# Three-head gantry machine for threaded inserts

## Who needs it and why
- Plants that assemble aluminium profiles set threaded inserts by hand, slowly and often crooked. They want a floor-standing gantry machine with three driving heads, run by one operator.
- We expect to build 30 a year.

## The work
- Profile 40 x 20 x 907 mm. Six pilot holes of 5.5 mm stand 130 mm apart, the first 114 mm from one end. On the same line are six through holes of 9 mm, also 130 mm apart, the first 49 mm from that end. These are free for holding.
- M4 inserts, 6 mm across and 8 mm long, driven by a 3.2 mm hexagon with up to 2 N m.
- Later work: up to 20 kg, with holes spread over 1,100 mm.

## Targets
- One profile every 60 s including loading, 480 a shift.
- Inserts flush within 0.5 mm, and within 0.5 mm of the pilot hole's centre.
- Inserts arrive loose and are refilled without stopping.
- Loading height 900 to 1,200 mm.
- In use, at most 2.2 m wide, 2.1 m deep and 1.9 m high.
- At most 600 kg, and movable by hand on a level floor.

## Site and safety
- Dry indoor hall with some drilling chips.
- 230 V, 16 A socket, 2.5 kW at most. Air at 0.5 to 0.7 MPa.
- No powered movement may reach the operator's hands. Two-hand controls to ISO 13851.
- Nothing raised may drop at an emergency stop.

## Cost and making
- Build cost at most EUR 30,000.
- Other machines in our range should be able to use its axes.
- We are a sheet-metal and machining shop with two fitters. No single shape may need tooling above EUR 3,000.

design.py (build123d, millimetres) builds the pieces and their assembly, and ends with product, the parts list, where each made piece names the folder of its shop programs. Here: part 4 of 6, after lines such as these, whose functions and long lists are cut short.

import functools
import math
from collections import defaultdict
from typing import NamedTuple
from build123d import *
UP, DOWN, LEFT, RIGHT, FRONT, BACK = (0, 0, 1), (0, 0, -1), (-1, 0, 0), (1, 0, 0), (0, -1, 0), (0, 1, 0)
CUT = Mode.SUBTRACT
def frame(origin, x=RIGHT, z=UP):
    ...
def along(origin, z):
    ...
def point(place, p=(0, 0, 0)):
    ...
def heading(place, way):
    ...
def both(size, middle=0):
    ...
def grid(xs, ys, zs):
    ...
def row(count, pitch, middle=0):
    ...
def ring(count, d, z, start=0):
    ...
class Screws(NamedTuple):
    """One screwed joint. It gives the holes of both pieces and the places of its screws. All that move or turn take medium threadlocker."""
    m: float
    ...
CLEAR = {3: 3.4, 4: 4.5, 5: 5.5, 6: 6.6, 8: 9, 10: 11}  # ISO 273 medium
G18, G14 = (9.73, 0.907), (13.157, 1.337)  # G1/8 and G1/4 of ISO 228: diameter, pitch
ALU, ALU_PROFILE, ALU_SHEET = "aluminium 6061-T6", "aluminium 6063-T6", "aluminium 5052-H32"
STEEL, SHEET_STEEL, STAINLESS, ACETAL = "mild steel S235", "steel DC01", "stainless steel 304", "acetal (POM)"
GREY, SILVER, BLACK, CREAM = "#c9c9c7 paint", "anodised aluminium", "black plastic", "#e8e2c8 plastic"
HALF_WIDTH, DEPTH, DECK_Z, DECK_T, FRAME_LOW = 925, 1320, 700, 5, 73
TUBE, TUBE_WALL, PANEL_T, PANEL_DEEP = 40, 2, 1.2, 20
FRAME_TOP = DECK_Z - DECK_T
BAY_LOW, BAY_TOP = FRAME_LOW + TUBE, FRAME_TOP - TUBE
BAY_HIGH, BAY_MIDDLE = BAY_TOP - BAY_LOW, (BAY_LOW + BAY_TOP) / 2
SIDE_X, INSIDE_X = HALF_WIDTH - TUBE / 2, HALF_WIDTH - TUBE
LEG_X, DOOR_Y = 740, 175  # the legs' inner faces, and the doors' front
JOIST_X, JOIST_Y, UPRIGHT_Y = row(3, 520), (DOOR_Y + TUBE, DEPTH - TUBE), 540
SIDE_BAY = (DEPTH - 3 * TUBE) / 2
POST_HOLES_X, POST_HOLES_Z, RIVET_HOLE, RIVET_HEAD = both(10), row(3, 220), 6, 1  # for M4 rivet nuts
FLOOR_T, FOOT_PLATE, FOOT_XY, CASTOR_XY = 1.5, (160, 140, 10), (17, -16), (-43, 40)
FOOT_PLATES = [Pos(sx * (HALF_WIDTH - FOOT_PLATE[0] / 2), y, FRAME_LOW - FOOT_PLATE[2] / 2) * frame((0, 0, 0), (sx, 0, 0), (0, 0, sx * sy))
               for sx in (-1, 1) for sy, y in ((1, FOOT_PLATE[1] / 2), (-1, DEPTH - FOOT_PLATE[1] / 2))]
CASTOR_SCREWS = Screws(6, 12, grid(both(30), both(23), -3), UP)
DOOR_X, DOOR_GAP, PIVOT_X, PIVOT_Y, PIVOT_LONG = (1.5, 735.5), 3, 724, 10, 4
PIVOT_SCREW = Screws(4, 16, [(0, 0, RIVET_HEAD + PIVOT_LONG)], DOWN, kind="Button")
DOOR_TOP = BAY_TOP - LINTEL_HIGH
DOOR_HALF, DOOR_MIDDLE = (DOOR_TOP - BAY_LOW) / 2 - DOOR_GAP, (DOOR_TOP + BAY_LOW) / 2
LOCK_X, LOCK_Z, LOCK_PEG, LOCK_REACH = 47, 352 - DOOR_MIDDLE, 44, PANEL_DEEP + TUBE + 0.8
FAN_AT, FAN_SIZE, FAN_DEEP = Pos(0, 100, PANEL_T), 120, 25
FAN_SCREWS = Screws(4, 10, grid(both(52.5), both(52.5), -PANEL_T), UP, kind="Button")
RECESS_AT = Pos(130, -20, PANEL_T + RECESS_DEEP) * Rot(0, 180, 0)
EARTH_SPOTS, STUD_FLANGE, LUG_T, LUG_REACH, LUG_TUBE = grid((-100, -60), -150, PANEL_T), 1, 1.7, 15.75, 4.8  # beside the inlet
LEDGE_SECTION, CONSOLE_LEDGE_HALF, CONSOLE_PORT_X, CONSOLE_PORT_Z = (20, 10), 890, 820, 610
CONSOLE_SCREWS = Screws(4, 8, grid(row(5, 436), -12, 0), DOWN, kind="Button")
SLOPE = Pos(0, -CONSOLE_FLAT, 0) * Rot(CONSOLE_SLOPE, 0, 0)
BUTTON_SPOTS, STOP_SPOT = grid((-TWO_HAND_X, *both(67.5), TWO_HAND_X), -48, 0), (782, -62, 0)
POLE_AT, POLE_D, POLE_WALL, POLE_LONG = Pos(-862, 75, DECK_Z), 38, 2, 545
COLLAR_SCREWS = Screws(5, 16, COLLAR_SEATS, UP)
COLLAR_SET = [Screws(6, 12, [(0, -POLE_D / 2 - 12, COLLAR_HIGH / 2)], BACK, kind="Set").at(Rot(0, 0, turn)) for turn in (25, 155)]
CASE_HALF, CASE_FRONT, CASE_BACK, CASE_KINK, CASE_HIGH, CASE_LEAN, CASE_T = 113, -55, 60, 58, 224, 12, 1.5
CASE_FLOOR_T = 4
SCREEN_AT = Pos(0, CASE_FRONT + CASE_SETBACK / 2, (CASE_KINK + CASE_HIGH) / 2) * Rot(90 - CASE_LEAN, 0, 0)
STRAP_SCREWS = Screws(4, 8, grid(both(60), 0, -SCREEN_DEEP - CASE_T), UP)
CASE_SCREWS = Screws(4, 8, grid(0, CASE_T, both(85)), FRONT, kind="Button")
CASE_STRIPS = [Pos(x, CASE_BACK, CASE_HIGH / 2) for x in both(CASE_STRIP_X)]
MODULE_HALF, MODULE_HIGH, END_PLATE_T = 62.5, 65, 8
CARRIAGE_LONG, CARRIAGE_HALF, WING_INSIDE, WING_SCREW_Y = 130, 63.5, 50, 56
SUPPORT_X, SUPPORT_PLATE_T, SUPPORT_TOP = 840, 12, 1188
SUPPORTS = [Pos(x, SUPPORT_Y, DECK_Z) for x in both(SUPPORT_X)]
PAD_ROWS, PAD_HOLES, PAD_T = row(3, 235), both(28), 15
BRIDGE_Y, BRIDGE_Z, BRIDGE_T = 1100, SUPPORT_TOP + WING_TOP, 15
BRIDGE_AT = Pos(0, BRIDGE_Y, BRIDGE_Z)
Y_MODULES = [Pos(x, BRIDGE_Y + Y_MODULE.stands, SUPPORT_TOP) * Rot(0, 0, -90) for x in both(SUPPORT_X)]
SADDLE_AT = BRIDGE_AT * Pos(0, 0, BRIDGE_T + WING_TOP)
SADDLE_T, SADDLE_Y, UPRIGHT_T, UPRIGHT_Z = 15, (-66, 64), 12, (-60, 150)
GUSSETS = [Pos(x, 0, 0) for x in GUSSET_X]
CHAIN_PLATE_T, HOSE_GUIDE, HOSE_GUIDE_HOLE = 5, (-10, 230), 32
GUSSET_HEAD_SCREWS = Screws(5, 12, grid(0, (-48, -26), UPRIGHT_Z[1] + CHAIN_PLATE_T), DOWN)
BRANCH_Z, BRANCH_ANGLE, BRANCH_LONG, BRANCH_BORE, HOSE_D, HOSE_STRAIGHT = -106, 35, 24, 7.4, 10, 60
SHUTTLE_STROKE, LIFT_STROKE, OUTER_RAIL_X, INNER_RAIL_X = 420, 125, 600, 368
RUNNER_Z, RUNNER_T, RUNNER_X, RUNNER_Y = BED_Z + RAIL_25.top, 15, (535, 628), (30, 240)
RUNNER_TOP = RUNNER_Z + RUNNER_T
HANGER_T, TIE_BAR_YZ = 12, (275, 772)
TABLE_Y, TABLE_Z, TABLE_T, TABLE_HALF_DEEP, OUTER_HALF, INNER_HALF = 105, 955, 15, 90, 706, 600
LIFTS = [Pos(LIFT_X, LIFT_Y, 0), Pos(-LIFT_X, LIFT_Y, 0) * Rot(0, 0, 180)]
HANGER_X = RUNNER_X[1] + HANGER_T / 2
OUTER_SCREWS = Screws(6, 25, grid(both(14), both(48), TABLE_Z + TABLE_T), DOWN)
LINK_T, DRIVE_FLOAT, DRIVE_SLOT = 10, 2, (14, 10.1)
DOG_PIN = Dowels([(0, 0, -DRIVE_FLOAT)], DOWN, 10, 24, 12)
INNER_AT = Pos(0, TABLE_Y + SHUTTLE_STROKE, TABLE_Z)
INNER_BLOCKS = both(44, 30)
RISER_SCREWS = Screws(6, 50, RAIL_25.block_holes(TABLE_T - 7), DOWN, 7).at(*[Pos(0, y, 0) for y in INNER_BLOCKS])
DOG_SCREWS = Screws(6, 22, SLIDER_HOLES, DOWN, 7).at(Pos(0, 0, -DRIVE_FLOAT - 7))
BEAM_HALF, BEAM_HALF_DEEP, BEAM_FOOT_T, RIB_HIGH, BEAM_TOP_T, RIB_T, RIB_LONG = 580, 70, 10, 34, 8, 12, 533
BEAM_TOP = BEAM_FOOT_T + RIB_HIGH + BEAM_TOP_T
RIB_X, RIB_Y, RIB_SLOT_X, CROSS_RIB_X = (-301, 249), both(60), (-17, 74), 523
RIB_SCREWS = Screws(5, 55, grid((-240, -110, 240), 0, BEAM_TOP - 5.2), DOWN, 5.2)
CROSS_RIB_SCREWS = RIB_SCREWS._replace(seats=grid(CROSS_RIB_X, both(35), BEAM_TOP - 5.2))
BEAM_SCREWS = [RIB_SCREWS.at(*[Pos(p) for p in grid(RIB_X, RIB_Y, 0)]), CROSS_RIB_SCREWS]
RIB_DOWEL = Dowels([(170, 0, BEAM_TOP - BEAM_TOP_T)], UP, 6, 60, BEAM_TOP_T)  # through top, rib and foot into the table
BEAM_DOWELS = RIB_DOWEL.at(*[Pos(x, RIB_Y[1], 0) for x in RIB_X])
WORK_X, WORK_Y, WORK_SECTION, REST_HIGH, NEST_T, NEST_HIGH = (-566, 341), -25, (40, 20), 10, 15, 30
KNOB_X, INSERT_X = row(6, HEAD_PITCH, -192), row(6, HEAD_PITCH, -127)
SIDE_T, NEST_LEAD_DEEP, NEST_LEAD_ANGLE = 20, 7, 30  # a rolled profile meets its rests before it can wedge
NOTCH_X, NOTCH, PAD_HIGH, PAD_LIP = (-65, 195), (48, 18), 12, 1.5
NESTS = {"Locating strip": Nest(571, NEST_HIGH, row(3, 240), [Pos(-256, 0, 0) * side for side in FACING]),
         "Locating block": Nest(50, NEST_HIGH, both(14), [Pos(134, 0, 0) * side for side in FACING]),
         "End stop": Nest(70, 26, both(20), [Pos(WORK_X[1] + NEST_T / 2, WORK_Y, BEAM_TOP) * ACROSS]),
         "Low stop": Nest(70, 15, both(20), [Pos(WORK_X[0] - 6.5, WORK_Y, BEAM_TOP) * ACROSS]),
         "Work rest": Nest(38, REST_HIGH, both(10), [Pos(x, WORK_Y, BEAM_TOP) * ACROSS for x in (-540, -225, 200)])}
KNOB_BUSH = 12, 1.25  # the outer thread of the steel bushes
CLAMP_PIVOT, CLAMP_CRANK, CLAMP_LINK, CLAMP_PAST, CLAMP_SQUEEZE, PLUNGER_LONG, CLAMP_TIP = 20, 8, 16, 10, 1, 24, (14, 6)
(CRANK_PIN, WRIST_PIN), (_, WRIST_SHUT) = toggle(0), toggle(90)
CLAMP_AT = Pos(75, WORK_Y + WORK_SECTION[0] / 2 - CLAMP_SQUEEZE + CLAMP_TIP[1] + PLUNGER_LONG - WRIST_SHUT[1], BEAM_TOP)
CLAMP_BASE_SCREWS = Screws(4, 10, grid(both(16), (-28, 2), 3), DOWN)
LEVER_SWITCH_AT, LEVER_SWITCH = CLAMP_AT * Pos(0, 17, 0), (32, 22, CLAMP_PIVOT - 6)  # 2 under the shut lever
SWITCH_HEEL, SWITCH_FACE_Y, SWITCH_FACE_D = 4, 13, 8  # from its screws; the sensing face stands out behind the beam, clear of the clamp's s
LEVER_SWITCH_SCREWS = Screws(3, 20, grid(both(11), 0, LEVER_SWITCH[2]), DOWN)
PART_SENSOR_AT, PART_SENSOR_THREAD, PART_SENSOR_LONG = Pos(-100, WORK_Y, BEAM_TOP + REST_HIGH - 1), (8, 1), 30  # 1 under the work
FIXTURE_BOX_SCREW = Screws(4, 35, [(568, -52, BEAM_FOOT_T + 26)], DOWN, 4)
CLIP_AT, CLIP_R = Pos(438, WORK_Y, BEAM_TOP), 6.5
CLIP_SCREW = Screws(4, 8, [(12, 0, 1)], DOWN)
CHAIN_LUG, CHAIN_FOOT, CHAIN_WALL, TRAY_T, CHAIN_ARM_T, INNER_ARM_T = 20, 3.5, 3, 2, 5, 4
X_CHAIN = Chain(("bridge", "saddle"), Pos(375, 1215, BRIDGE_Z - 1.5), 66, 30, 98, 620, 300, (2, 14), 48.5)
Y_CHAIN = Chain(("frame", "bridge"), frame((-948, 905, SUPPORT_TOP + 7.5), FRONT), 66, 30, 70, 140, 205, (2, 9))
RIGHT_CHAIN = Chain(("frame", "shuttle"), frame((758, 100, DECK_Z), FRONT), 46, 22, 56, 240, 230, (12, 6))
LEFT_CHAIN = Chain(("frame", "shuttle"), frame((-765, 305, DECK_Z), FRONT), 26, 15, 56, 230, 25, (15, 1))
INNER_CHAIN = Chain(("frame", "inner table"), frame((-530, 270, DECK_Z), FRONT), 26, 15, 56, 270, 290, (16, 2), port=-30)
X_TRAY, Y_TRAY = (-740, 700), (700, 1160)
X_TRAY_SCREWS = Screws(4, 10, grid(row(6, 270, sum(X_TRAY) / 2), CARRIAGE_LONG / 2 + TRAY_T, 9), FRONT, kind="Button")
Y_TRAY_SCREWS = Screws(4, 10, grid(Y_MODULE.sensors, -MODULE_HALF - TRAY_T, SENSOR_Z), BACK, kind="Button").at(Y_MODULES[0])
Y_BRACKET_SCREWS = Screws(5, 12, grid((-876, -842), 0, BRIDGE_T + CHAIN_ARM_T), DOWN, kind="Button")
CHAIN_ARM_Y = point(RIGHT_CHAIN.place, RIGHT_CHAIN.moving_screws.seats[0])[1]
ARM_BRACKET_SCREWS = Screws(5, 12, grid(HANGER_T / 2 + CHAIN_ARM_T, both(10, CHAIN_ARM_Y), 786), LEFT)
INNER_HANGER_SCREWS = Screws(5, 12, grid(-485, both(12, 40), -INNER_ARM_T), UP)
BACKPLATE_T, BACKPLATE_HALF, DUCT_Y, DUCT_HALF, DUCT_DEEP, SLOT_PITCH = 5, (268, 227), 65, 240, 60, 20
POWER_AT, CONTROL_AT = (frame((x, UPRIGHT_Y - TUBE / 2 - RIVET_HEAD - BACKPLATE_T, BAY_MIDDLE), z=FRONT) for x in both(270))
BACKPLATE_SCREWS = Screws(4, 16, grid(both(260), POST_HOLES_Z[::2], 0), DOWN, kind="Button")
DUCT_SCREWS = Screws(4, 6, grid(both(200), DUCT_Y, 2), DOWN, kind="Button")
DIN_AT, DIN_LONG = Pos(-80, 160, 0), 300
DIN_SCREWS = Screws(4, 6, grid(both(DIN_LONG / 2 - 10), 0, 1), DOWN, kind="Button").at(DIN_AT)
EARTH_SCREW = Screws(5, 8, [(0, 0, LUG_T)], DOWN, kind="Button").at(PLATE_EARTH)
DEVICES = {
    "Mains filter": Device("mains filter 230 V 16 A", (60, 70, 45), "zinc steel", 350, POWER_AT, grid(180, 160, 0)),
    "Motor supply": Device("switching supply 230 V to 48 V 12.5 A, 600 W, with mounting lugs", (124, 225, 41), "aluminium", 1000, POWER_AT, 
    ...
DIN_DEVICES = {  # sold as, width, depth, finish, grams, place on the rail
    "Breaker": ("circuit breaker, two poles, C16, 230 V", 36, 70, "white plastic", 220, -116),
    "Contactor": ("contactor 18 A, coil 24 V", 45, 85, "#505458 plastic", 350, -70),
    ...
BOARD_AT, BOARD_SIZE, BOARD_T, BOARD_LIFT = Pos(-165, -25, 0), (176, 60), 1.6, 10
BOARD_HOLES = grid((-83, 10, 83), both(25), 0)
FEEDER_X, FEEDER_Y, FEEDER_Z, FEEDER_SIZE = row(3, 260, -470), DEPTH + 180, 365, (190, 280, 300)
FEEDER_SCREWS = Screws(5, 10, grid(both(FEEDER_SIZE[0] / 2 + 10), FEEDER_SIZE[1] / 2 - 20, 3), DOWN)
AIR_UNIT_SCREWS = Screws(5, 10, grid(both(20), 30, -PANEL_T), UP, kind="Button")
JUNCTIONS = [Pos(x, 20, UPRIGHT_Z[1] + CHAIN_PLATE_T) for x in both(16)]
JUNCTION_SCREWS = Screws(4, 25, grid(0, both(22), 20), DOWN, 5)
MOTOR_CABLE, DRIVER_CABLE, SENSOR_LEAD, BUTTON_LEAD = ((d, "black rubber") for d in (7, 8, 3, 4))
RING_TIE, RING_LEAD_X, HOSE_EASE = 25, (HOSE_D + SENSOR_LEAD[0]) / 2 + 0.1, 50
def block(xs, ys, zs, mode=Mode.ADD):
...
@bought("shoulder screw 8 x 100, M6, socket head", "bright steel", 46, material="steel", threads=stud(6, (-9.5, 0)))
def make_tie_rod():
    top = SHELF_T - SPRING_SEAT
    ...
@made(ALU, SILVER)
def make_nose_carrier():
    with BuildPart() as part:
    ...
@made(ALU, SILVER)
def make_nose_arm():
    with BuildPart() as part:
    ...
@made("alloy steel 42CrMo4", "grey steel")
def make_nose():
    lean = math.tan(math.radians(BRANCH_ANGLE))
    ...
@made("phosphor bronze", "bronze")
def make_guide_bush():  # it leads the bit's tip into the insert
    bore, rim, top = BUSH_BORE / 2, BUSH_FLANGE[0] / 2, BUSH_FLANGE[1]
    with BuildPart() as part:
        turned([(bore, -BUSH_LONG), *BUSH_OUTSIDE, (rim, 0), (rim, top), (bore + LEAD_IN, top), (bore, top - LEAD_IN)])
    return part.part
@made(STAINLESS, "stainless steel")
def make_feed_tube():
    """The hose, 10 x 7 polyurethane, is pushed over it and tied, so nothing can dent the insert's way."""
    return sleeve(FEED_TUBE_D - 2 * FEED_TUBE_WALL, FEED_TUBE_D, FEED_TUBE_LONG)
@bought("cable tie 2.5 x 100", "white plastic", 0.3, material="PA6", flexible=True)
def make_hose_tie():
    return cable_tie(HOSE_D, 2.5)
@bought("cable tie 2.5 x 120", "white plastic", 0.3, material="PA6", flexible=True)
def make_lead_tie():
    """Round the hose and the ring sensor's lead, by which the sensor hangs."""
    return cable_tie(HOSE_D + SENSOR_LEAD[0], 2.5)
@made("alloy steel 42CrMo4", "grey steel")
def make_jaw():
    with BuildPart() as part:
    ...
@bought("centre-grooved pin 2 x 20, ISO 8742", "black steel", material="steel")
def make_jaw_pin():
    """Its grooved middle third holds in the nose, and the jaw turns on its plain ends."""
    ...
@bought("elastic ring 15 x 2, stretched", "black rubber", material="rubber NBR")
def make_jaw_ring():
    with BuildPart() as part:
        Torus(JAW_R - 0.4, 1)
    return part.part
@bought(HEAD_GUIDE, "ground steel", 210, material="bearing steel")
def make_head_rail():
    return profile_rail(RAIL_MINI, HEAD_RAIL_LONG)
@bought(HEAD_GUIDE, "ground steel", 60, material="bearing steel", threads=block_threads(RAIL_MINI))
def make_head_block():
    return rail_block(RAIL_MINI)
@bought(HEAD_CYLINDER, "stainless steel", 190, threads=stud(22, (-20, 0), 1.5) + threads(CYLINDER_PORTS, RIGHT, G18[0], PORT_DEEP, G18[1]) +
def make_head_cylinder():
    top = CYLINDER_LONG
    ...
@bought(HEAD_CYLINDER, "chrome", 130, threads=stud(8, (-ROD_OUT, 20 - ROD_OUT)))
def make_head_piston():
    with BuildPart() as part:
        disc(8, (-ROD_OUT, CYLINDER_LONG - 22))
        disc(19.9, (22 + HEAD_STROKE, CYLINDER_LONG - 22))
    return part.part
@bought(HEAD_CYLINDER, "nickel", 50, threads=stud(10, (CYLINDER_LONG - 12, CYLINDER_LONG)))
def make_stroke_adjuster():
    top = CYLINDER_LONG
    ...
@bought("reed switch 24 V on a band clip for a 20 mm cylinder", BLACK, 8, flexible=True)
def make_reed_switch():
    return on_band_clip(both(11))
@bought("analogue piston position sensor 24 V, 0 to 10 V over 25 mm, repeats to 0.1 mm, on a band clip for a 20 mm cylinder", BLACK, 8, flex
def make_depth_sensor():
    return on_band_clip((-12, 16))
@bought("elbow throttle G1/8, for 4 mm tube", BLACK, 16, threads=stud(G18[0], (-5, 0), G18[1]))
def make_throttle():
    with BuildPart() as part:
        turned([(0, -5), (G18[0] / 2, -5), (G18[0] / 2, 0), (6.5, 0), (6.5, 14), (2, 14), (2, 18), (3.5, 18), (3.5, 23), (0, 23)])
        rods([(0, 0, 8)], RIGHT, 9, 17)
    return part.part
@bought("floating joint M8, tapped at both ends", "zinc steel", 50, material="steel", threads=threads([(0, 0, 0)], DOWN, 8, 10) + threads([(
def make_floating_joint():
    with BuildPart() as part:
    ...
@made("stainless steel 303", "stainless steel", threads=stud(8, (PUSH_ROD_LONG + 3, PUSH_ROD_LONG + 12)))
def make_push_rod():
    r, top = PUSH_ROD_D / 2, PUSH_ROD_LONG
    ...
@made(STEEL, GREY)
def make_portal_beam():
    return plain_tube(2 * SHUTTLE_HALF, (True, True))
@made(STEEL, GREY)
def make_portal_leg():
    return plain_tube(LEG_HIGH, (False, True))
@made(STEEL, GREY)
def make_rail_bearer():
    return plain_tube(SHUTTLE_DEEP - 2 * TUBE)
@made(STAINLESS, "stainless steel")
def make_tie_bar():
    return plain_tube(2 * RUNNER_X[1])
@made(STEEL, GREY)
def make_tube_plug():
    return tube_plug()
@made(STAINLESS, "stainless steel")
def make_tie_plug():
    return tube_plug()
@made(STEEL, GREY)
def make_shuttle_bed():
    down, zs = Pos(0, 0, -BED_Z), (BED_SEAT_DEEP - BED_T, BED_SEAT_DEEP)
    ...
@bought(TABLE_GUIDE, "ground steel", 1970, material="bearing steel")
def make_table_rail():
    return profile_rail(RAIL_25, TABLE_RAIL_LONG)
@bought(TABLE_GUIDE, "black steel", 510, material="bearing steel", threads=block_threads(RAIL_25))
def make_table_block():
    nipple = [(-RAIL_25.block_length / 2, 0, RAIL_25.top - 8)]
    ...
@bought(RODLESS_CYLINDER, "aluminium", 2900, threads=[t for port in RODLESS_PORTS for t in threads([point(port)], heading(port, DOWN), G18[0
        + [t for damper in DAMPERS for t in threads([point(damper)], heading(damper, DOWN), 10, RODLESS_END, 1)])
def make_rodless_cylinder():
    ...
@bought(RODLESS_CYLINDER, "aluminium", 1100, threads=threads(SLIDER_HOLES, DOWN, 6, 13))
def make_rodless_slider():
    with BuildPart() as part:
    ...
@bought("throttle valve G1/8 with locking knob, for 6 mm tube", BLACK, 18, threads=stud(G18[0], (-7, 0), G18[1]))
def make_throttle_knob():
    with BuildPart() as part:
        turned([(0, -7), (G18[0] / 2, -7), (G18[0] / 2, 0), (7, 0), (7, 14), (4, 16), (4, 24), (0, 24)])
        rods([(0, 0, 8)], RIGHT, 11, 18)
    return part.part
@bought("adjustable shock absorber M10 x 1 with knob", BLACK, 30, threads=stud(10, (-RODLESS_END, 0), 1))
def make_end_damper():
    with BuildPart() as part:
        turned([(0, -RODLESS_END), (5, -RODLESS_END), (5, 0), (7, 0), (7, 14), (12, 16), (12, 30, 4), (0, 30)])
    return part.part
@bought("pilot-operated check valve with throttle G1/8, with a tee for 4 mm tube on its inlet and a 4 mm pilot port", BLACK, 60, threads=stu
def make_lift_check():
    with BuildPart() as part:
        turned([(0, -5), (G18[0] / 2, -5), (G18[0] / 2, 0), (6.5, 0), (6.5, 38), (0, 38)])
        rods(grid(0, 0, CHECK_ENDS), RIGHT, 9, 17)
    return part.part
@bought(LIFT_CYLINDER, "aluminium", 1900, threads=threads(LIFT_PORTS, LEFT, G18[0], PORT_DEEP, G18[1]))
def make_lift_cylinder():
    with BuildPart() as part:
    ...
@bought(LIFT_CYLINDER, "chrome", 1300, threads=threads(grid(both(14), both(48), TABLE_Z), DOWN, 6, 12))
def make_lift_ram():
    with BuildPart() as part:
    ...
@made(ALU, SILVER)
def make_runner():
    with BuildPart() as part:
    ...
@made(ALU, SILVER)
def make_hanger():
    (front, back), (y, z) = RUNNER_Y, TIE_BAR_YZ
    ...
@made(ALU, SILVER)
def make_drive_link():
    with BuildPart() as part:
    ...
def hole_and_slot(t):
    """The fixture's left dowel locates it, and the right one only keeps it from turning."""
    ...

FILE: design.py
@made(ALU, SILVER)
def make_outer_table():
    with BuildPart() as part:
        prism("Z", rect(both(OUTER_HALF), both(TABLE_HALF_DEEP), 3), (0, TABLE_T))
        clearance(OUTER_SCREWS.at(*[Pos(0, -TABLE_Y, -TABLE_Z) * lift for lift in LIFTS]))
        tapped_through(*[s.at(Pos(0, 0, TABLE_T)) for s in BEAM_SCREWS])
        hole_and_slot(TABLE_T)
    return part.part


@made(ALU, SILVER)
def make_inner_table():
    with BuildPart() as part:
        prism("Z", rect(both(INNER_HALF), (-TABLE_HALF_DEEP, TABLE_HALF_DEEP + 15), 3), (0, TABLE_T))
        clearance(RISER_SCREWS.at(*[Pos(x, 0, 0) for x in both(INNER_RAIL_X)]))
        slots([(0, 0, 0)], *DRIVE_SLOT, TABLE_T)
        hole_and_slot(TABLE_T)
        tapped_through(*[s.at(Pos(0, 0, TABLE_T)) for s in BEAM_SCREWS], INNER_HANGER_SCREWS)
    return part.part


@made(ALU, SILVER)
def make_riser():
    with BuildPart() as part:
        block(both(25), (INNER_BLOCKS[0] - 30, INNER_BLOCKS[1] + 30), (RUNNER_Z - TABLE_Z, 0))
        clearance(RISER_SCREWS)
    return part.part


@made(ALU, SILVER)
def make_drive_dog():
    with BuildPart() as part:
        block(both(25), both(35), (RUNNER_TOP - TABLE_Z, -DRIVE_FLOAT))
        clearance(DOG_SCREWS)
        press_holes(DOG_PIN)
    return part.part


# ---- Fixture
BEAM_BLACK = "#14171f plastic"


@made(ACETAL, BEAM_BLACK)
def make_beam_foot():
    with BuildPart() as part:
        prism("Z", rect(both(BEAM_HALF), both(BEAM_HALF_DEEP), 3), (0, BEAM_FOOT_T))
        clearance(*BEAM_SCREWS)
        tapped_through(FIXTURE_BOX_SCREW)
        hole_and_slot(BEAM_FOOT_T)
    return part.part


@made(ALU, "black anodised aluminium")
def make_beam_top():
    with BuildPart() as part:
        prism("Z", rect(both(BEAM_HALF), both(BEAM_HALF_DEEP), 3), (BEAM_TOP - BEAM_TOP_T, BEAM_TOP))
        clearance(*BEAM_SCREWS)
        tapped_through(*[nest.screws.at(*nest.spots) for nest in NESTS.values()], CLAMP_BASE_SCREWS.at(CLAMP_AT))
        tapped_through(LEVER_SWITCH_SCREWS.at(LEVER_SWITCH_AT), CLIP_SCREW.at(CLIP_AT))
        bores(grid(KNOB_X, WORK_Y, BEAM_TOP), DOWN, KNOB_BUSH[0], BEAM_TOP_T)
        bores([point(PART_SENSOR_AT)], DOWN, PART_SENSOR_THREAD[0], PART_SENSOR_LONG)
        press_holes(BEAM_DOWELS)
    return part.part


def beam_rib(slot_x):
    with BuildPart() as part:
        block(both(RIB_LONG / 2), both(RIB_T / 2), (BEAM_FOOT_T, BEAM_FOOT_T + RIB_HIGH))
        prism("Y", rect(both(31, slot_x), both(7, BEAM_FOOT_T + 18), 5), both(RIB_T), CUT)
        clearance(RIB_SCREWS)
        slip_holes(RIB_DOWEL)
    return part.part


@made(ACETAL, BEAM_BLACK)
def make_left_rib():
    return beam_rib(RIB_SLOT_X[0])


@made(ACETAL, BEAM_BLACK)
def make_right_rib():
    return beam_rib(RIB_SLOT_X[1])


@made(ACETAL, BEAM_BLACK)
def make_cross_rib():
    with BuildPart() as part:
        block(both(RIB_T / 2, CROSS_RIB_X), both(RIB_Y[1] + RIB_T / 2), (BEAM_FOOT_T, BEAM_FOOT_T + RIB_HIGH))
        clearance(CROSS_RIB_SCREWS)
    return part.part


def nest_piece(name, t=NEST_T, notches=(), lead_in=False):
    nest = NESTS[name]
    with BuildPart() as part:
        block(both(nest.long / 2), both(t / 2), (0, nest.high))
        if lead_in:
            wide = NEST_LEAD_DEEP * math.tan(math.radians(NEST_LEAD_ANGLE))
            prism("X", [(t / 2, nest.high - NEST_LEAD_DEEP), (t / 2, nest.high), (t / 2 - wide, nest.high)], both(nest.long / 2), CUT)
        for x in notches:
            prism("Y", rect(both(NOTCH[0] / 2, x), both(NOTCH[1]), 4.5), both(t), CUT)
        clearance(nest.screws)
    return part.part


@made(ACETAL, CREAM)
def make_locating_strip():
    return nest_piece("Locating strip", SIDE_T, NOTCH_X, lead_in=True)


@made(ACETAL, CREAM)
def make_locating_block():
    return nest_piece("Locating block", SIDE_T, lead_in=True)


@made(ACETAL, CREAM)
def make_end_stop():
    return nest_piece("End stop")


@made(ACETAL, CREAM)
def make_low_stop():
    return nest_piece("Low stop", 12)


@made(ACETAL, CREAM)
def make_work_rest():
    return nest_piece("Work rest")


@bought("the customer's profile 40 x 20 that takes the inserts", "#9aa3ad paint", material="aluminium", prop=True)
def make_workpiece():
    wide, high = WORK_SECTION
    with BuildPart() as part:
        prism("X", rect(both(wide / 2), (-high, 0), 6), WORK_X)
        prism("X", rect(both(wide / 2 - 3), (3 - high, -3), 3), WORK_X, CUT)
        bores(grid(KNOB_X, 0, 0), DOWN, CLEAR[8], high)
        bores(grid(INSERT_X, 0, 0), DOWN, 5.5, high / 2)  # pilot holes of the inserts
    return part.part


@made(ACETAL, BLACK)
def make_clamp_pad():
    with BuildPart() as part:
        slots([(0, 0, -PAD_LIP)], 76, 45, 5 + PAD_LIP, mode=Mode.ADD)
        block(both(38), both(WORK_SECTION[0] / 2 + 0.3), (-PAD_LIP, 0), CUT)  # its lips straddle the work, so the knob cannot turn it onto the strips
        disc(36, (0, PAD_HIGH))
        disc(CLEAR[8], (0, PAD_HIGH), CUT)
    return part.part


@bought("low star knob 40 with stud M8 x 40", BLACK, 32, threads=stud(8, (-40, 0)))
def make_star_knob():
    with BuildPart() as part:
        turned([(0, 0), (13, 0), (13, 6), (21, 7), (20, 17, 3), (9, 21), (0, 21)])
        bores(ring(7, 46, 6), UP, 12, 20)
        disc(8, (-40, 0))
    return part.part


BUSH_STUD = stud(KNOB_BUSH[0], (-BEAM_TOP_T, 0), KNOB_BUSH[1])


@bought("hexagon reducing bush M12 x 1.25 to M8, head 10 high", "bright steel", 19, material="steel",
        threads=BUSH_STUD + threads([(0, 0, REST_HIGH)], DOWN, 8, REST_HIGH + BEAM_TOP_T))
def make_knob_bush():  # it takes the knob's wear, and bears the work right under the pad
    with BuildPart() as part:
        prism("Z", hexagon(17), (0, REST_HIGH))
        disc(KNOB_BUSH[0], (-BEAM_TOP_T, 0))
        disc(8, (-BEAM_TOP_T, REST_HIGH), CUT)
    return part.part


@bought("locating pin 8.5 with tapered nose, hexagon collar and stud M12 x 1.25", "bright steel", 24, material="steel", threads=BUSH_STUD)
def make_locating_pin():  # it enters the profile's first knob hole; a profile turned end for end lies on top of it
    with BuildPart() as part:
        turned([(0, 0), (4.25, 0), (4.25, REST_HIGH + 3), (1.5, REST_HIGH + 11), (0, REST_HIGH + 11)])
        prism("Z", hexagon(17), (0, 6))
        disc(KNOB_BUSH[0], (-BEAM_TOP_T, 0))
    return part.part


LEVER_CLAMP = "push-pull toggle clamp, stroke 8.5, holds 450 N, with neoprene tip"


def through_x(spots, d, half, mode=Mode.ADD):
    rods([(-half, y, z) for _, y, z in spots], RIGHT, d, 2 * half, mode)


@bought(LEVER_CLAMP, "zinc steel", 80, material="steel")
def make_clamp_base():
    with BuildPart() as part:
        prism("Z", rect(both(22), (-38, 12), 3), (0, 3))
        for x in both(6.1):
            prism("X", [(-9, 0), (12, 0), (12, 24), (2, 44), (-9, 44)], both(2, x))
        block(both(6), (8, 12), (0, CLAMP_PIVOT - 4))  # the lever's stops
        block(both(6), (-9, -4), (38, 44))
        through_x([(0, 0, CLAMP_PIVOT)], 6, 10)
        prism("Y", mirrored([(8, 0), (8, CLAMP_PIVOT + 8, 6)]), (-38, -28))  # the plunger's guide
        bores([(0, -28, CLAMP_PIVOT)], FRONT, 10.1, 10)
        slots(CLAMP_BASE_SCREWS.seats, 6.5, CLEAR[4], -3, 90)  # they set the squeeze
    return part.part


@bought(LEVER_CLAMP, "zinc steel", 25, material="steel")
def make_clamp_lever():
    with BuildPart() as part:
        through_x([(0, 0, CLAMP_PIVOT)], 14, 4)
        through_x([CRANK_PIN], 8, 4)
        block(both(4), both(4), (CLAMP_PIVOT, 59))
        block(both(1.6), both(10), (0, CLAMP_PIVOT + 1), CUT)
        through_x([CRANK_PIN], 4, 4)
        through_x([(0, 0, CLAMP_PIVOT)], 6.1, 4, CUT)
    return part.part


@bought(LEVER_CLAMP, "#4e1812 plastic", 12)
def make_clamp_grip():
    with BuildPart() as part:
        prism("Z", rect(both(6.5), both(6.5), 4), (59, 121))
    return part.part


@bought(LEVER_CLAMP, "zinc steel", 3, material="steel")
def make_clamp_link():
    ends = [CRANK_PIN[1:], WRIST_PIN[1:]]
    with BuildPart() as part:
        prism("X", beside(ends, 3) + beside(ends, -3)[::-1], both(1.5))
        through_x([CRANK_PIN, WRIST_PIN], 7, 1.5)
        through_x([CRANK_PIN, WRIST_PIN], 4.05, 1.5, CUT)
    return part.part


@bought(LEVER_CLAMP, "zinc steel", 15, material="steel")
def make_clamp_plunger():
    _, y, z = WRIST_PIN
    with BuildPart() as part:
        rods([(0, y + 4, z)], FRONT, 10, PLUNGER_LONG + 4)
        block(both(1.6), both(4, y), both(5, z), CUT)
        through_x([WRIST_PIN], 4, 4)
    return part.part


@bought(LEVER_CLAMP, "black rubber", 1, material="rubber CR")
def make_clamp_tip():
    with BuildPart() as part:
        rods([(0, WRIST_PIN[1] - PLUNGER_LONG, CLAMP_PIVOT)], FRONT, *CLAMP_TIP)
    return part.part


@bought("inductive proximity switch in a flat case, sensing face on top of its free end, 24 V, range 4 mm", BLACK, 12)
def make_lever_switch():
    long, wide, high = LEVER_SWITCH
    with BuildPart() as part:
        prism("Z", rect(both(long / 2), (-SWITCH_HEEL, wide - SWITCH_HEEL), 1), (0, high))
        bores([(0, SWITCH_FACE_Y, high)], DOWN, SWITCH_FACE_D, 0.1)
        clearance(LEVER_SWITCH_SCREWS)
    return part.part


@bought("inductive proximity switch M8 x 1, 24 V, range 2 mm on all metals", "nickel", 12, threads=stud(PART_SENSOR_THREAD[0], (-PART_SENSOR_LONG, 0), PART_SENSOR_THREAD[1]))
def make_part_sensor():
    with BuildPart() as part:
        disc(PART_SENSOR_THREAD[0], (-PART_SENSOR_LONG, 0))
    return part.part


@bought("ISO4035 M8x1")
def make_sensor_nut():
    return nut(8, 13, 4)


@bought("sensor distribution box, two keyed sockets, 24 V", "#1858b0 plastic", 25)
def make_fixture_junction():
    x, y, _ = FIXTURE_BOX_SCREW.seats[0]
    with BuildPart() as part:
        prism("Z", rect(both(9, x), both(15, y), 2), (BEAM_FOOT_T, BEAM_FOOT_T + 32))
        clearance(FIXTURE_BOX_SCREW._replace(sink=6))
    return part.part


@bought("steel cable clip 12, for an M4 screw", "zinc steel", 4, material="steel")
def make_cable_clip():
    with BuildPart() as part:
        rods([(0, -6, CLIP_R)], BACK, 2 * CLIP_R, 12)
        block((-2, 18), both(6), (0, 1))
        bores([(0, -6, CLIP_R)], BACK, 2 * CLIP_R - 1.6, 12)
        clearance(CLIP_SCREW)
    return part.part


# ---- Cable chains, their trays and brackets
def chain_run(chain, moving):
    # The links at one end, with their bracket; those between the two runs are drawn with the cables
    pins, half, inside = chain.runs[moving], chain.wide / 2, chain.wide / 2 - CHAIN_WALL
    screws, lug_x, lug_z = (chain.moving_screws, chain.upper, chain.top) if moving else (chain.fixed_screws, chain.lower, 0)

    def between(line, k, share):
        return tuple(a + (b - a) * share for a, b in zip(line[k], line[k + 1]))

    def notched(side):
        edge, root = beside(pins, side * chain.thick / 2), beside(pins, side * chain.thick / 8)
        return [edge[0], *[p for k in range(1, len(pins) - 1) for p in (between(edge, k - 1, 0.97), root[k], between(edge, k, 0.03))], edge[-1]]

    rims = [(beside(pins, side * (chain.thick / 2 - 0.2)), beside(pins, side * (chain.thick / 2 - 2))) for side in (-1, 1)]
    bars = [[between(a, k, 0.1), between(a, k, 0.9), between(b, k, 0.9), between(b, k, 0.1)] for a, b in rims for k in range(len(pins) - 1)]

    def faces(outlines, y):
        return [Face(Wire.make_polygon([(x, y, z) for x, z in outline])) for outline in outlines]

    with BuildPart() as part:
        cheek = notched(1) + notched(-1)[::-1]
        extrude(faces([cheek], -half) + faces([cheek], inside), amount=CHAIN_WALL, dir=BACK, clean=False)
        extrude(faces(bars, -inside - 1), amount=2 * inside + 2, dir=BACK, clean=False)
        block((-lug_x - CHAIN_LUG, 2 - lug_x), both(half), (lug_z, lug_z + CHAIN_FOOT))
        clearance(screws)
    return part.part


CHAINS = {"X chain": X_CHAIN, "Y chain": Y_CHAIN, "Right chain": RIGHT_CHAIN, "Left chain": LEFT_CHAIN, "Inner chain": INNER_CHAIN}

for chain_name, sizes in CHAINS.items():
    for rides, run_name in enumerate((f"{chain_name} fixed run", f"{chain_name} moving run")):
        PIECES[run_name] = {"bought": f"cable drag chain {sizes.wide} x {sizes.thick}, radius {sizes.radius}, {len(sizes.pins) - 1} links, with end brackets", "material": "PA6", "finish": BLACK}
        SHAPES[run_name] = functools.partial(chain_run, sizes, rides)


@made(ALU_SHEET, SILVER)
def make_x_tray():
    chain, near = BRIDGE_AT.inverse() * X_CHAIN.place, CARRIAGE_LONG / 2
    far, low = chain.position.Y + X_CHAIN.wide / 2 + 6, chain.position.Z - TRAY_T
    with BuildPart() as part:
        prism("X", folded([(near, 18), (near, low), (far, low), (far, 18)], TRAY_T), X_TRAY)
        clearance(X_TRAY_SCREWS, X_CHAIN.fixed_screws.at(chain))
    return part.part


@made(ALU_SHEET, SILVER)
def make_y_tray():
    to_chain = Y_CHAIN.place.inverse()
    near, far = point(to_chain * Y_MODULES[0], (0, -MODULE_HALF, 0))[1], -Y_CHAIN.wide / 2 - 6
    with BuildPart() as part:
        prism("X", folded([(far, 18), (far, -TRAY_T), (near, -TRAY_T), (near, 18)], TRAY_T), [Y_CHAIN.place.position.Y - y for y in Y_TRAY])
        clearance(Y_TRAY_SCREWS.at(to_chain), Y_CHAIN.fixed_screws)
    return part.part


@made(STAINLESS, "stainless steel")
def make_y_chain_bracket():
    chain, end = BRIDGE_AT.inverse() * Y_CHAIN.place, -SUPPORT_X - CARRIAGE_HALF
    top = chain.position.Z + Y_CHAIN.top - CHAIN_ARM_T
    with BuildPart() as part:
        prism("Y", folded([(chain.position.X - 36, top), (end, top), (end, BRIDGE_T), (end + 75, BRIDGE_T)], CHAIN_ARM_T), both(32))
        clearance(Y_BRACKET_SCREWS)
        tapped_through(Y_CHAIN.moving_screws.at(chain))
    return part.part


@made(ALU_SHEET, SILVER)
def make_chain_plate():
    x, y = HOSE_GUIDE
    outline = [(-35, -60, 4), (35, -60, 4), (35, 76, 8), (110, 76, 4), (110, 154, 4), (x + 25, 154, 8), (x + 25, y + 25, 8), (-35, y + 25, 8)]
    with BuildPart() as part:
        prism("Z", outline, (UPRIGHT_Z[1], UPRIGHT_Z[1] + CHAIN_PLATE_T))
        bores([(x, y, UPRIGHT_Z[1])], UP, HOSE_GUIDE_HOLE, CHAIN_PLATE_T)
        clearance(GUSSET_HEAD_SCREWS.at(*GUSSETS))
        tapped_through(X_CHAIN.moving_screws.at(SADDLE_AT.inverse() * X_CHAIN.place), JUNCTION_SCREWS.at(*JUNCTIONS))
    return part.part


def chain_arm(chain):
    """Drawn on the right; the left one is turned round."""
    face, top, middle = HANGER_X + HANGER_T / 2, DECK_Z + chain.top, abs(chain.place.position.X)
    with BuildPart() as part:
        prism("Y", folded([(middle + chain.wide / 2 + 3, top), (face, top), (face, top - 38)], CHAIN_ARM_T), both(20))
        clearance(ARM_BRACKET_SCREWS.at(Pos(HANGER_X, -CHAIN_ARM_Y, 0)))
        bores(grid(both(chain.wide / 2 - 5, middle), 0, top), DOWN, 4, CHAIN_ARM_T)
    return part.part


@made(STAINLESS, "stainless steel")
def make_right_chain_arm():
    return chain_arm(RIGHT_CHAIN)


@made(STAINLESS, "stainless steel")
def make_left_chain_arm():
    return chain_arm(LEFT_CHAIN)


@made(STAINLESS, "stainless steel")
def make_inner_chain_arm():
    chain = INNER_AT.inverse() * INNER_CHAIN.place
    x, low = chain.position.X, chain.position.Z + INNER_CHAIN.top - INNER_ARM_T
    with BuildPart() as part:
        prism("Y", folded([(x - 16, low), (x + 22, low), (x + 22, -INNER_ARM_T), (x + 60, -INNER_ARM_T)], INNER_ARM_T), both(30, 40))
        clearance(INNER_HANGER_SCREWS)
        tapped_through(INNER_CHAIN.moving_screws.at(chain))
    return part.part


# ---- Controls
def backplate(place):
    prism("Z", rect(both(BACKPLATE_HALF[0]), both(BACKPLATE_HALF[1]), 4), (-BACKPLATE_T, 0))
    clearance(BACKPLATE_SCREWS)
    tapped_through(DUCT_SCREWS, *[device.screws.at(*device.places) for device in DEVICES.values() if device.plate is place])


@made(ALU_SHEET, "aluminium")
def make_power_backplate():
    with BuildPart() as part:
        backplate(POWER_AT)
        tapped_through(DIN_SCREWS, EARTH_SCREW)
    return part.part


@made(ALU_SHEET, "aluminium")
def make_control_backplate():
    with BuildPart() as part:
        backplate(CONTROL_AT)
        bores([point(BOARD_AT, p) for p in BOARD_HOLES], DOWN, 3, BACKPLATE_T)
    return part.part


@made("FR4", "green")
def make_valve_board():
    """Lamp and flyback diode for each valve coil."""
    with BuildPart() as part:
        block(both(BOARD_SIZE[0] / 2), both(BOARD_SIZE[1] / 2), (0, BOARD_T))
        bores(BOARD_HOLES, UP, 3.2, BOARD_T)
    return part.part


@bought("hexagon standoff M3 x 10, male and female", "brass", 2, material="brass", threads=stud(3, (-6, 0)) + threads([(0, 0, BOARD_LIFT)], DOWN, 3, 7))
def make_board_standoff():
    return standoff(BOARD_LIFT, 6)


def cased(device):
    wide, high, deep = device.size
    with BuildPart() as part:
        prism("Z", rect(both(wide / 2), both(high / 2), 2), (0, deep))
        prism("Z", rect(both(10), both(high / 2 + 14), 3), (0, 2))
        block(both(wide / 2 - 3), (0, high / 2 + 2), (8, min(44, deep)))  # plug-in terminals
        with Locations(*grid(row(int(wide // 22) + 1, 20), 0, deep)):
            Box(3, 0.7 * high, 6, mode=CUT)
        clearance(device.screws)
    return part.part


def on_din_rail(wide, deep):
    """Its foot hooks behind the flanges of a 35 mm rail, EN 60715."""
    with BuildPart() as part:
        prism("X", mirrored([(41, 4), (41, 44), (23, 44), (23, deep)]), both(wide / 2))
        prism("X", mirrored([(15.5, 4), (15.5, 6.5), (17.5, 6.5), (17.5, 7.5)]), both(wide / 2), CUT)
    return part.part


for device_name, unit in DEVICES.items():
    PIECES[device_name], SHAPES[device_name] = {"bought": unit.sold_as, "finish": unit.finish, "grams": unit.grams}, functools.partial(cased, unit)
for device_name, (unit_name, *case, tone, mass, _) in DIN_DEVICES.items():
    PIECES[device_name], SHAPES[device_name] = {"bought": f"{unit_name}, with rail clip", "finish": tone, "grams": mass}, functools.partial(on_din_rail, *case)


@bought(f"mounting rail 35 x 7.5 EN 60715, {DIN_LONG} long", "zinc steel", material="steel")
def make_mounting_rail():
    with BuildPart() as part:
        prism("X", mirrored([(13.5, 0), (13.5, 6.5), (17.5, 6.5), (17.5, 7.5), (12.5, 7.5), (12.5, 1)]), both(DIN_LONG / 2))
        clearance(DIN_SCREWS.at(DIN_AT.inverse()))
    return part.part


@bought("slotted wiring duct 60 x 60, 480 long", "grey plastic", material="PVC")
def make_wiring_duct():
    with BuildPart() as part:
        block(both(DUCT_HALF), both(30, DUCT_Y), (0, DUCT_DEEP))
        block(both(DUCT_HALF), both(28, DUCT_Y), (2, DUCT_DEEP), CUT)
        with Locations(*grid(row(23, SLOT_PITCH), DUCT_Y, DUCT_DEEP)):
            Box(12, 70, 2 * DUCT_DEEP - 12, mode=CUT)
        clearance(DUCT_SCREWS)
    return part.part


@bought("tinned tube lug for 4 mm2 and M5", "tin", 1.5, material="copper")
def make_earth_lug():
    with BuildPart() as part:
        disc(8.5, (0, LUG_T))
        block(both(2), (-10, 0), (0, LUG_T))
        prism("Y", rect(both(LUG_TUBE / 2), (0, LUG_TUBE), 2), (-LUG_REACH, 7 - LUG_REACH))
        disc(5.3, (0, LUG_T), CUT)
    return part.part


@bought("step feeder for inserts with escapement, level sensor and throttled blow outlet, 24 V 30 W", "white paint", 12000)
def make_feeder():
    wide, deep, high = FEEDER_SIZE
    with BuildPart() as part:
        prism("X", [(-deep / 2, 0), (deep / 2, 0), (deep / 2, 0.65 * high), (deep / 4, high, 10), (-deep / 2, high, 10)], both(wide / 2))
        block(both(wide / 2 + 20), both(deep / 2), (0, 3))
        prism("Z", rect(both(wide / 2 - 15), (15 - deep / 2, deep / 4 - 15), 8), (0.6 * high, high), CUT)  # hopper
        rods([(0, deep / 2, 50)], BACK, 14, 15)
        clearance(FEEDER_SCREWS)
    return part.part


@bought("CLINCH M5")
def make_clinch_nut():
    with BuildPart() as part:
        turned([(2.5, -0.9), (3.2, -0.9), (3.2, 0), (4.35, 0), (4.35, 2), (2.5, 2)])
    return part.part


def fan_frame(deep):
    prism("Z", rect(both(FAN_SIZE / 2), both(FAN_SIZE / 2), 6), (0, deep))
    tapped_through(FAN_SCREWS)


FAN_THREADS = threads(grid(both(52.5), both(52.5), 0), UP, 4, 12)


@bought("cabinet fan 120, 24 V 4 W, with tapped frame", BLACK, 160, threads=FAN_THREADS)
def make_cabinet_fan():
    with BuildPart() as part:
        fan_frame(FAN_DEEP)
        disc(FAN_SIZE - 4, (0, FAN_DEEP), CUT)
        disc(42, (0, FAN_DEEP - 2))
        block(both(FAN_SIZE / 2), both(2), (0, 3))
        with Locations(*[Rot(0, 0, 360 * k / 7) * Pos(37, 0, 14) * Rot(35, 0, 0) for k in range(7)]):
            Box(38, 22, 1.5)
    return part.part


@bought("inlet filter cassette 120 with tapped frame", BLACK, 60, threads=FAN_THREADS)
def make_inlet_filter():
    with BuildPart() as part:
        fan_frame(12)
        slots(grid(0, row(9, 10), 0), 94, 6, 12)
    return part.part


def panel_unit(outside, length):
    """Outside the panel lies z below 0."""
    turned([(0, outside[0][1]), *outside, (11, 0), (11, 16), (10, 16), (10, length), (0, length)])


@bought("lockable mains isolator switch, two poles, 230 V 20 A, for a 22 mm hole", "red plastic", 110, threads=stud(22, (0, 16), 1.5))
def make_isolator():
    with BuildPart() as part:
        panel_unit([(24, -10), (24, 0)], 50)
        block(both(5), both(22), (-26, -10))
    return part.part


@bought("keyed mains inlet 230 V 16 A, L N PE, for a 22 mm hole", BLACK, 40, threads=stud(22, (0, 16), 1.5))
def make_mains_inlet():
    with BuildPart() as part:
        panel_unit([(13, -20), (13, -4), (17, -4), (17, 0)], 26)
        disc(21, (-20, -6), CUT)
        rods(ring(3, 10, -6), DOWN, 2.5, 10)
    return part.part


@bought("bulkhead push-in union for 8 mm tube", "brass", 45, material="brass", threads=stud(22, (0, 16), 1.5))
def make_air_inlet():
    with BuildPart() as part:
        panel_unit([(14, -8), (14, 0)], 26)
        disc(8, (-8, 26), CUT)
    return part.part


@bought("filter regulator G1/4 with lockable valve and gauge, 0.5 to 0.7 MPa", "#30343a paint", 520,
        threads=threads(grid(both(20), 30, 0), UP, 5, 10) + threads([(-40, 30, 26)], RIGHT, G14[0], 12, G14[1]))
def make_air_unit():
    with BuildPart() as part:
        prism("Z", rect(both(40), both(22, 30), 4), (0, 50))
        rods([(10, -80, 26)], BACK, 38, 90)
        rods([(10, 50, 26)], BACK, 30, 45)
        rods([(10, 30, 50)], UP, 40, 18)
        bores([(-40, 30, 26)], RIGHT, G14[0], 12)  # G1/4, for the works' air
        tapped(AIR_UNIT_SCREWS)
    return part.part


def junction():
    with BuildPart() as part:
        prism("Z", rect(both(15), both(32), 3), (0, 25))
        clearance(JUNCTION_SCREWS)
    return part.part


@bought("sensor distribution box, 12 keyed sockets, 24 V", BLACK, 90)
def make_sensor_junction():
    return junction()


@bought("six-way push-in tube connector", BLACK, 60)
def make_air_junction():
    return junction()


@bought("inductive ring sensor for a 10 mm hose, 24 V", "#e0603a plastic", 25)
def make_ring_sensor():
    with BuildPart() as part:
        prism("Z", rect((-17, 24), both(11), 4), both(10))
        disc(HOSE_D + 0.1, both(10), CUT)
        block((6, 19), (-12, -10), both(3), CUT)  # the lamp's window
        rods([(RING_LEAD_X, 0, 0)], UP, SENSOR_LEAD[0] - 0.2, RING_TIE + 5)  # the first length of its lead
    return part.part


# ---- Putting it together
places, bodies = defaultdict(list), defaultdict(list, frame=[])
joins, joints, loops, couples, stops, followers, springs, bends, drives, tools, cables = ([] for _ in range(11))
HERE = Location()


class Bench:
    """Where a group is built: it places copies in the group's own coordinates and notes each step."""

    def __init__(self, name, place=HERE, body="frame", steps=None):
        self.name, self.place, self.body, self.steps = name, place, body, [] if steps is None else steps

    def on(self, place=HERE, body=None):
        """The same bench, seen from another place or body."""
        return Bench(self.name, self.place * place, body or self.body, self.steps)

    def aside(self, name, place=HERE, body=None):
        return Bench(name, self.place * place, body or self.body)

    def copy(self, piece, at=HERE, body=None):
        places[piece].append(self.place * at)
        name = f"{piece}-{len(places[piece])}"
        bodies[body or self.body].append(name)
        return name

    def step(self, names, way, travel=200):
        """way: the side that they come from, a list of moves from their place outward, or how they are laid in."""
        if isinstance(way, str):
            self.steps.append({"put": names, "in_place": way})
        elif isinstance(way, list):
            self.steps.append({"put": names, "path": [heading(self.place, move) for move in way]})
        else:
            self.steps.append({"put": names, "from": heading(self.place, way), "travel": travel})
        return names

    def put(self, piece, at=HERE, way=UP, body=None, **joined):
        name, = self.step([self.copy(piece, at, body)], way)
        for how, others in joined.items():
            joins.extend([name, other, how] for other in ([others] if isinstance(others, str) else others))
        return name

    def unit(self, parts, way=UP):
        """The parts of one bought unit, each (piece, place, body)."""
        return self.step([self.copy(*part) for part in parts], way)

    def bearing(self, name, at, inner_body, outer_body, way):
        return self.unit([(f"{name} inner ring", at, inner_body), (f"{name} outer ring", at, outer_body)], way)

    def guide(self, name, rail, screws, blocks, body, travel=800):
        """A rail is screwed down, and its blocks slide on over its end."""
        self.put(f"{name} rail", rail, tuple(heading(rail, UP)))
        self.screw(screws)
        spots = [rail * Pos(x, 0, 0) * Rot(0, 0, 180 * (x > min(blocks))) for x in sorted(blocks, reverse=True)]  # greased from their outer ends
        return [self.step([self.copy(f"{name} block", at, body)], tuple(heading(rail, LEFT)), travel)[0] for at in spots]

    def screw(self, s, body=None, path=None):
        out, travel = tuple(-v for v in s.way), 40 if s.kind == "Set" else s.length + s.sink + 2
        return self.step([self.copy(screw_piece(s.kind, s.m, s.length), along(p, out), body) for p in s.seats], path or out, travel)

    def dowel(self, pins, holder, side=None):
        """They are pressed into the holder from the joint's face, or from that side."""
        out = tuple(-v for v in pins.way)
        names = [self.copy(dowel_piece(pins.d, pins.length), along(p, out) * Pos(0, 0, -pins.pressed)) for p in pins.spots]
        joins.extend([name, holder, "press"] for name in self.step(names, side or out, pins.length + 2))

    def fit(self, group, way=UP, travel=200):
        self.steps.append({"group": group.name, "steps": group.steps})
        self.step([f"@{group.name}"], way, travel)

    def joint(self, name, kind, moves, at, axis, on=None, **more):
        joints.append({"name": name, "type": kind, "on": on or self.body, "moves": moves, "at": point(self.place, at), "axis": heading(self.place, axis), **more})


def copies(piece):
    shape = SHAPES[piece]()
    return [place * shape for place in places[piece]]


def side_bay(side, y):
    """A side panel's place: its y points up, and its z inward."""
    return frame((side * HALF_WIDTH, y, BAY_MIDDLE), (0, -side, 0), (-side, 0, 0))


FRONT_BAY, REAR_BAY = both((SIDE_BAY + TUBE) / 2, DEPTH / 2)
SERVICE_AT = side_bay(-1, FRONT_BAY)
FRAME_EARTHS = [SERVICE_AT * Pos(spot) * Rot(0, 0, 180) for spot in EARTH_SPOTS]
DOOR_EARTHS = {f"{side} door": [frame((s * x, y, DOOR_MIDDLE), z=BACK) for x, y in ((PIVOT_X - 64, DOOR_Y + PANEL_T), (LEG_X + TUBE / 2, DOOR_Y + TUBE))]
               for s, side in ((-1, "left"), (1, "right"))}  # on the leaf, and on its post


def door_pivots(side):
    return [along((side * PIVOT_X, DOOR_Y + PIVOT_Y, z), way) for z, way in ((BAY_LOW, UP), (DOOR_TOP, DOWN))]


def fit_earth_lug(stud_bench):
    for piece, z in (("Earth lug", STUD_FLANGE), ("Earth nut", STUD_FLANGE + LUG_T)):
        stud_bench.step([stud_bench.copy(piece, Pos(0, 0, z))], UP, 30)


def weld_cabinet(m):
    """MIG welds on the tubes, stitch welds on the sheets; the whole is powder coated with its earth studs masked, and then takes its rivet nuts."""
    low, high, half = FRAME_LOW + TUBE / 2, FRAME_TOP - TUBE / 2, TUBE / 2

    def horseshoe(z, rests_on=((), (), ())):
        rear = m.put("Rear tube", Pos(0, DEPTH - half, z) * Rot(0, 0, 180), weld=rests_on[2])
        return rear, [m.put("Side tube", Pos(s * SIDE_X, DEPTH / 2, z) * Rot(0, 0, s * 90), weld=[rear, *on]) for s, on in zip((-1, 1), rests_on)]

    def joists(z, ends, rests_on=((), (), ())):
        return [m.put("Joist", Pos(x, sum(JOIST_Y) / 2, z) * Rot(0, 0, 90), weld=[*ends, *on]) for x, on in zip(JOIST_X, rests_on)]

    def post(piece, x, y, on, facing=FRONT):
        return m.put(piece, frame((x, y, BAY_MIDDLE), UP, facing), weld=on)

    rear, sides = horseshoe(low)
    sill = m.put("Door sill", Pos(0, DOOR_Y + half, low), weld=sides)
    floor_joists = joists(low, (sill, rear))
    side_posts, door_posts, toes = [], [], []
    for s, side in zip((-1, 1), sides):
        toes.append(m.put("Toe tube", Pos(s * (HALF_WIDTH + LEG_X) / 2, half, low), weld=side))
        m.put("Return tube", frame((s * (LEG_X + half), DOOR_Y / 2, low), BACK, (0, 0, -s)), weld=[toes[-1], sill])
        side_posts.append([post("Post", s * SIDE_X, half, side), post("Post", s * SIDE_X, DEPTH / 2, side), post("Drilled post", s * SIDE_X, DEPTH - half, side, BACK)])
        door_posts.append(post("Post", s * (LEG_X + half), DOOR_Y + half, sill))
    for k, at in enumerate(FOOT_PLATES):
        m.put("Foot plate", at, DOWN, weld=sides[k // 2])
    rear_post, mullion = post("Drilled post", 0, DEPTH - half, rear, BACK), post("Drilled post", 0, DOOR_Y + PANEL_DEEP + half, sill)
    uprights = [[post("Drilled post", x, UPRIGHT_Y, joist)] for x, joist in zip(JOIST_X, floor_joists)]
    floor, = m.step([m.copy("Cabinet floor", Pos(0, 0, BAY_LOW))], UP, BAY_HIGH + 10)
    joins.append([floor, sill, "weld"])
    top_rear, top_sides = horseshoe(high, (*side_posts, [rear_post]))
    front = m.put("Front tube", Pos(0, half, high), weld=top_sides)
    cross = m.put("Door sill", Pos(0, DOOR_Y + half, high), weld=[*top_sides, *door_posts, mullion])
    lintel = m.put("Door lintel", Pos(0, DOOR_Y, DOOR_TOP), [(0, 0, -10), (0, -300, 0)], weld=[cross, *door_posts])
    top_joists = joists(high, (cross, top_rear), uprights)
    deck = m.put("Deck", Pos(0, 0, DECK_Z), weld=[front, top_rear, cross, *top_sides, *top_joists])
    for at in SUPPORTS:
        for y in PAD_ROWS:
            m.put("Deck pad", at * Pos(0, y, -DECK_T - PAD_T / 2), DOWN, weld=deck)
    panels = []
    for s, side, toe, cover, piece in zip((-1, 1), sides, toes, ("Left leg cover", "Right leg cover"), ("Service panel", "Side panel")):
        m.put(cover, Pos(s * LEG_X, 0, BAY_MIDDLE), FRONT, weld=[toe, front])
        panels.append(m.put(piece, side_bay(s, FRONT_BAY), (s, 0, 0), weld=side))
        m.put("Vent panel", side_bay(s, REAR_BAY), (s, 0, 0), weld=side)
    m.put("Air recess", SERVICE_AT * RECESS_AT, RIGHT, weld=panels[0])
    m.put("Console ledge", Pos(0, 0, DECK_Z), FRONT, weld=front)
    m.put("Console pan", Pos(0, 0, DECK_Z), FRONT, weld=front)
    for at, host in [*[(at, panels[0]) for at in FRAME_EARTHS], *zip([at for _, at in DOOR_EARTHS.values()], door_posts)]:
        m.on(at).put("Earth stud", weld=host)

    def rivet_nuts(host, spots):
        for at in spots:
            m.on(at).put("Rivet nut", crimp=host)

    def on_post(xs, y, rows, facing):
        return [along(spot, facing) for spot in grid(xs, y, [BAY_MIDDLE + z for z in rows])]

    rivet_nuts(mullion, on_post(POST_HOLES_X[0], DOOR_Y + PANEL_DEEP, [0], FRONT))
    for host, xs in zip((side_posts[0][2], rear_post, side_posts[1][2]), (POST_HOLES_X[1] - SIDE_X, POST_HOLES_X, SIDE_X + POST_HOLES_X[0])):
        rivet_nuts(host, on_post(xs, DEPTH, POST_HOLES_Z, BACK))
    for (host,), xs in zip(uprights, (JOIST_X[0] + POST_HOLES_X[0], POST_HOLES_X, JOIST_X[2] + POST_HOLES_X[1])):
        rivet_nuts(host, on_post(xs, UPRIGHT_Y - half, POST_HOLES_Z[::2], FRONT))
    for host, spots in zip((sill, lintel), zip(door_pivots(-1), door_pivots(1))):
        rivet_nuts(host, spots)
    return mullion


def fit_feet(m):
    underside = FRAME_LOW - FOOT_PLATE[2]
    for k, plate in enumerate(FOOT_PLATES):
        castor = Pos(*point(plate, (*CASTOR_XY, 0))[:2], underside) * Rot(0, 0, 180)
        m.unit([("Castor fork", castor), ("Castor wheel", castor)], DOWN)
        m.screw(CASTOR_SCREWS.at(castor))
        foot = m.aside(f"foot {k + 1}", Pos(*point(plate, (*FOOT_XY, 0))[:2], 0))
        foot.unit([("Foot",), ("Foot pad",)])
        foot.put("Foot nut", Pos(0, 0, underside - 8))
        m.fit(foot, DOWN)


def panel_mount(bench, pieces, at, outside=UP):
    """A unit with an M22 neck goes through a panel whose outer face is z = 0, and takes its nut."""
    spot = bench.on(at)
    names = spot.unit([(piece,) for piece in pieces], outside)
    spot.step([spot.copy("Panel nut", Pos(0, 0, -PANEL_T - 5) if outside == UP else Pos(0, 0, PANEL_T))], tuple(-v for v in outside), 65)
    return names


def fit_console(m):
    m.unit([("Console grommet", along((x, -PANEL_T, CONSOLE_PORT_Z), FRONT)) for x in both(CONSOLE_PORT_X)], FRONT)
    hood = m.aside("console", Pos(0, 0, DECK_Z))
    top = hood.put("Console top", weld=hood.put("Console skirt"))  # TIG, ground flush
    for spot in BUTTON_SPOTS[::3]:  # the two green ones
        hood.put("Button shroud", SLOPE * Pos(spot), weld=top)
    for colour, spot in zip(("Green", "Amber", "Red", "Green"), BUTTON_SPOTS):
        panel_mount(hood, ["Button body", f"{colour} button"], SLOPE * Pos(spot))
    panel_mount(hood, ["Emergency stop body", "Emergency stop head"], SLOPE * Pos(STOP_SPOT))
    m.fit(hood)
    m.screw(CONSOLE_SCREWS.at(hood.place))


def fit_screen(m):
    foot = m.on(POLE_AT)
    foot.put("Pole collar")
    foot.screw(COLLAR_SCREWS.at(Pos(0, 0, -DECK_T)))
    foot.put("Pole")
    case = foot.aside("screen", Pos(0, 0, POLE_LONG))
    wrap = case.put("Screen case")
    case.put("Case floor", way=BACK, weld=wrap)
    for s, strip in zip((-1, 1), CASE_STRIPS):  # TIG, ground flush
        case.put("Case strip", strip, BACK, weld=case.put("Screen cheek", Pos(s * (CASE_HALF - CASE_T / 2), 0, 0), (s, 0, 0), weld=wrap))
    upside_down = Rot(180, 0, 0)
    case.put("Pole collar", upside_down, DOWN)
    case.screw(COLLAR_SCREWS.at(Pos(0, 0, CASE_T + CASE_FLOOR_T) * upside_down))
    face = case.on(SCREEN_AT)
    joins.append([*face.unit([("Screen",), ("Screen glass",)]), "glue"])
    face.put("Screen strap", way=DOWN)
    face.screw(STRAP_SCREWS)
    case.put("Screen back", way=BACK)
    case.screw(CASE_SCREWS.at(*CASE_STRIPS))
    foot.fit(case)
    for screw in COLLAR_SET:
        foot.screw(screw)
        foot.screw(screw.at(Pos(0, 0, POLE_LONG) * upside_down))


def fit_doors(m, mullion):
    m.put("Door magnet", along((POST_HOLES_X[0], DOOR_Y + PANEL_DEEP - RIVET_HEAD, BAY_MIDDLE), FRONT), FRONT)
    leaf = frame((0, DOOR_Y, DOOR_MIDDLE), z=BACK)
    for s, side in ((-1, "left"), (1, "right")):
        body = f"{side} door"
        door = m.aside(body, leaf, body)
        panel = door.put(body.capitalize())
        on_leaf, on_post = DOOR_EARTHS[body]
        bond = door.on(leaf.inverse() * on_leaf)
        bond.put("Earth stud", weld=panel)
        fit_earth_lug(bond)
        fit_earth_lug(m.on(on_post))
        if side == "right":
            lock = door.on(Pos(LOCK_X, -LOCK_Z, 0))
            pair = lock.unit([("Lock body",), ("Lock handle", HERE, "lock")], DOWN)
            lock.put("Panel nut", Pos(0, 0, PANEL_T))
        pivots = door_pivots(s)
        m.put("Door washer", pivots[0] * Pos(0, 0, RIVET_HEAD), FRONT)  # the gap above takes up what welding leaves
        m.fit(door, FRONT)
        for at in pivots:
            m.step([m.copy("Door pivot", at * Pos(0, 0, RIVET_HEAD))], tuple(heading(at, UP)), 20)
            m.screw(PIVOT_SCREW.at(at))
        m.joint(body, "hinge", body, point(pivots[0]), (0, 0, s), range=[0, 91], after={"lock": 90} if side == "right" else {"lock": 90, "right door": 90})
        stops.append({"joint": body, "at": 0, "between": [panel, mullion]})
    lock = m.on(lock.place, "lock")
    from_behind = [(0, 0, 30), (60, -280, 0), (0, 0, 1200)]  # the tongue goes on while the door stands open
    lock.put("Lock tongue", Pos(0, 0, LOCK_REACH), from_behind)
    lock.screw(Screws(6, 10, [(0, 0, LOCK_REACH + 3)], DOWN, kind="Button"), path=from_behind)
    lock.joint("lock", "hinge", "lock", (0, 0, 0), DOWN, on="right door", range=[0, 90], holds_by=pair)
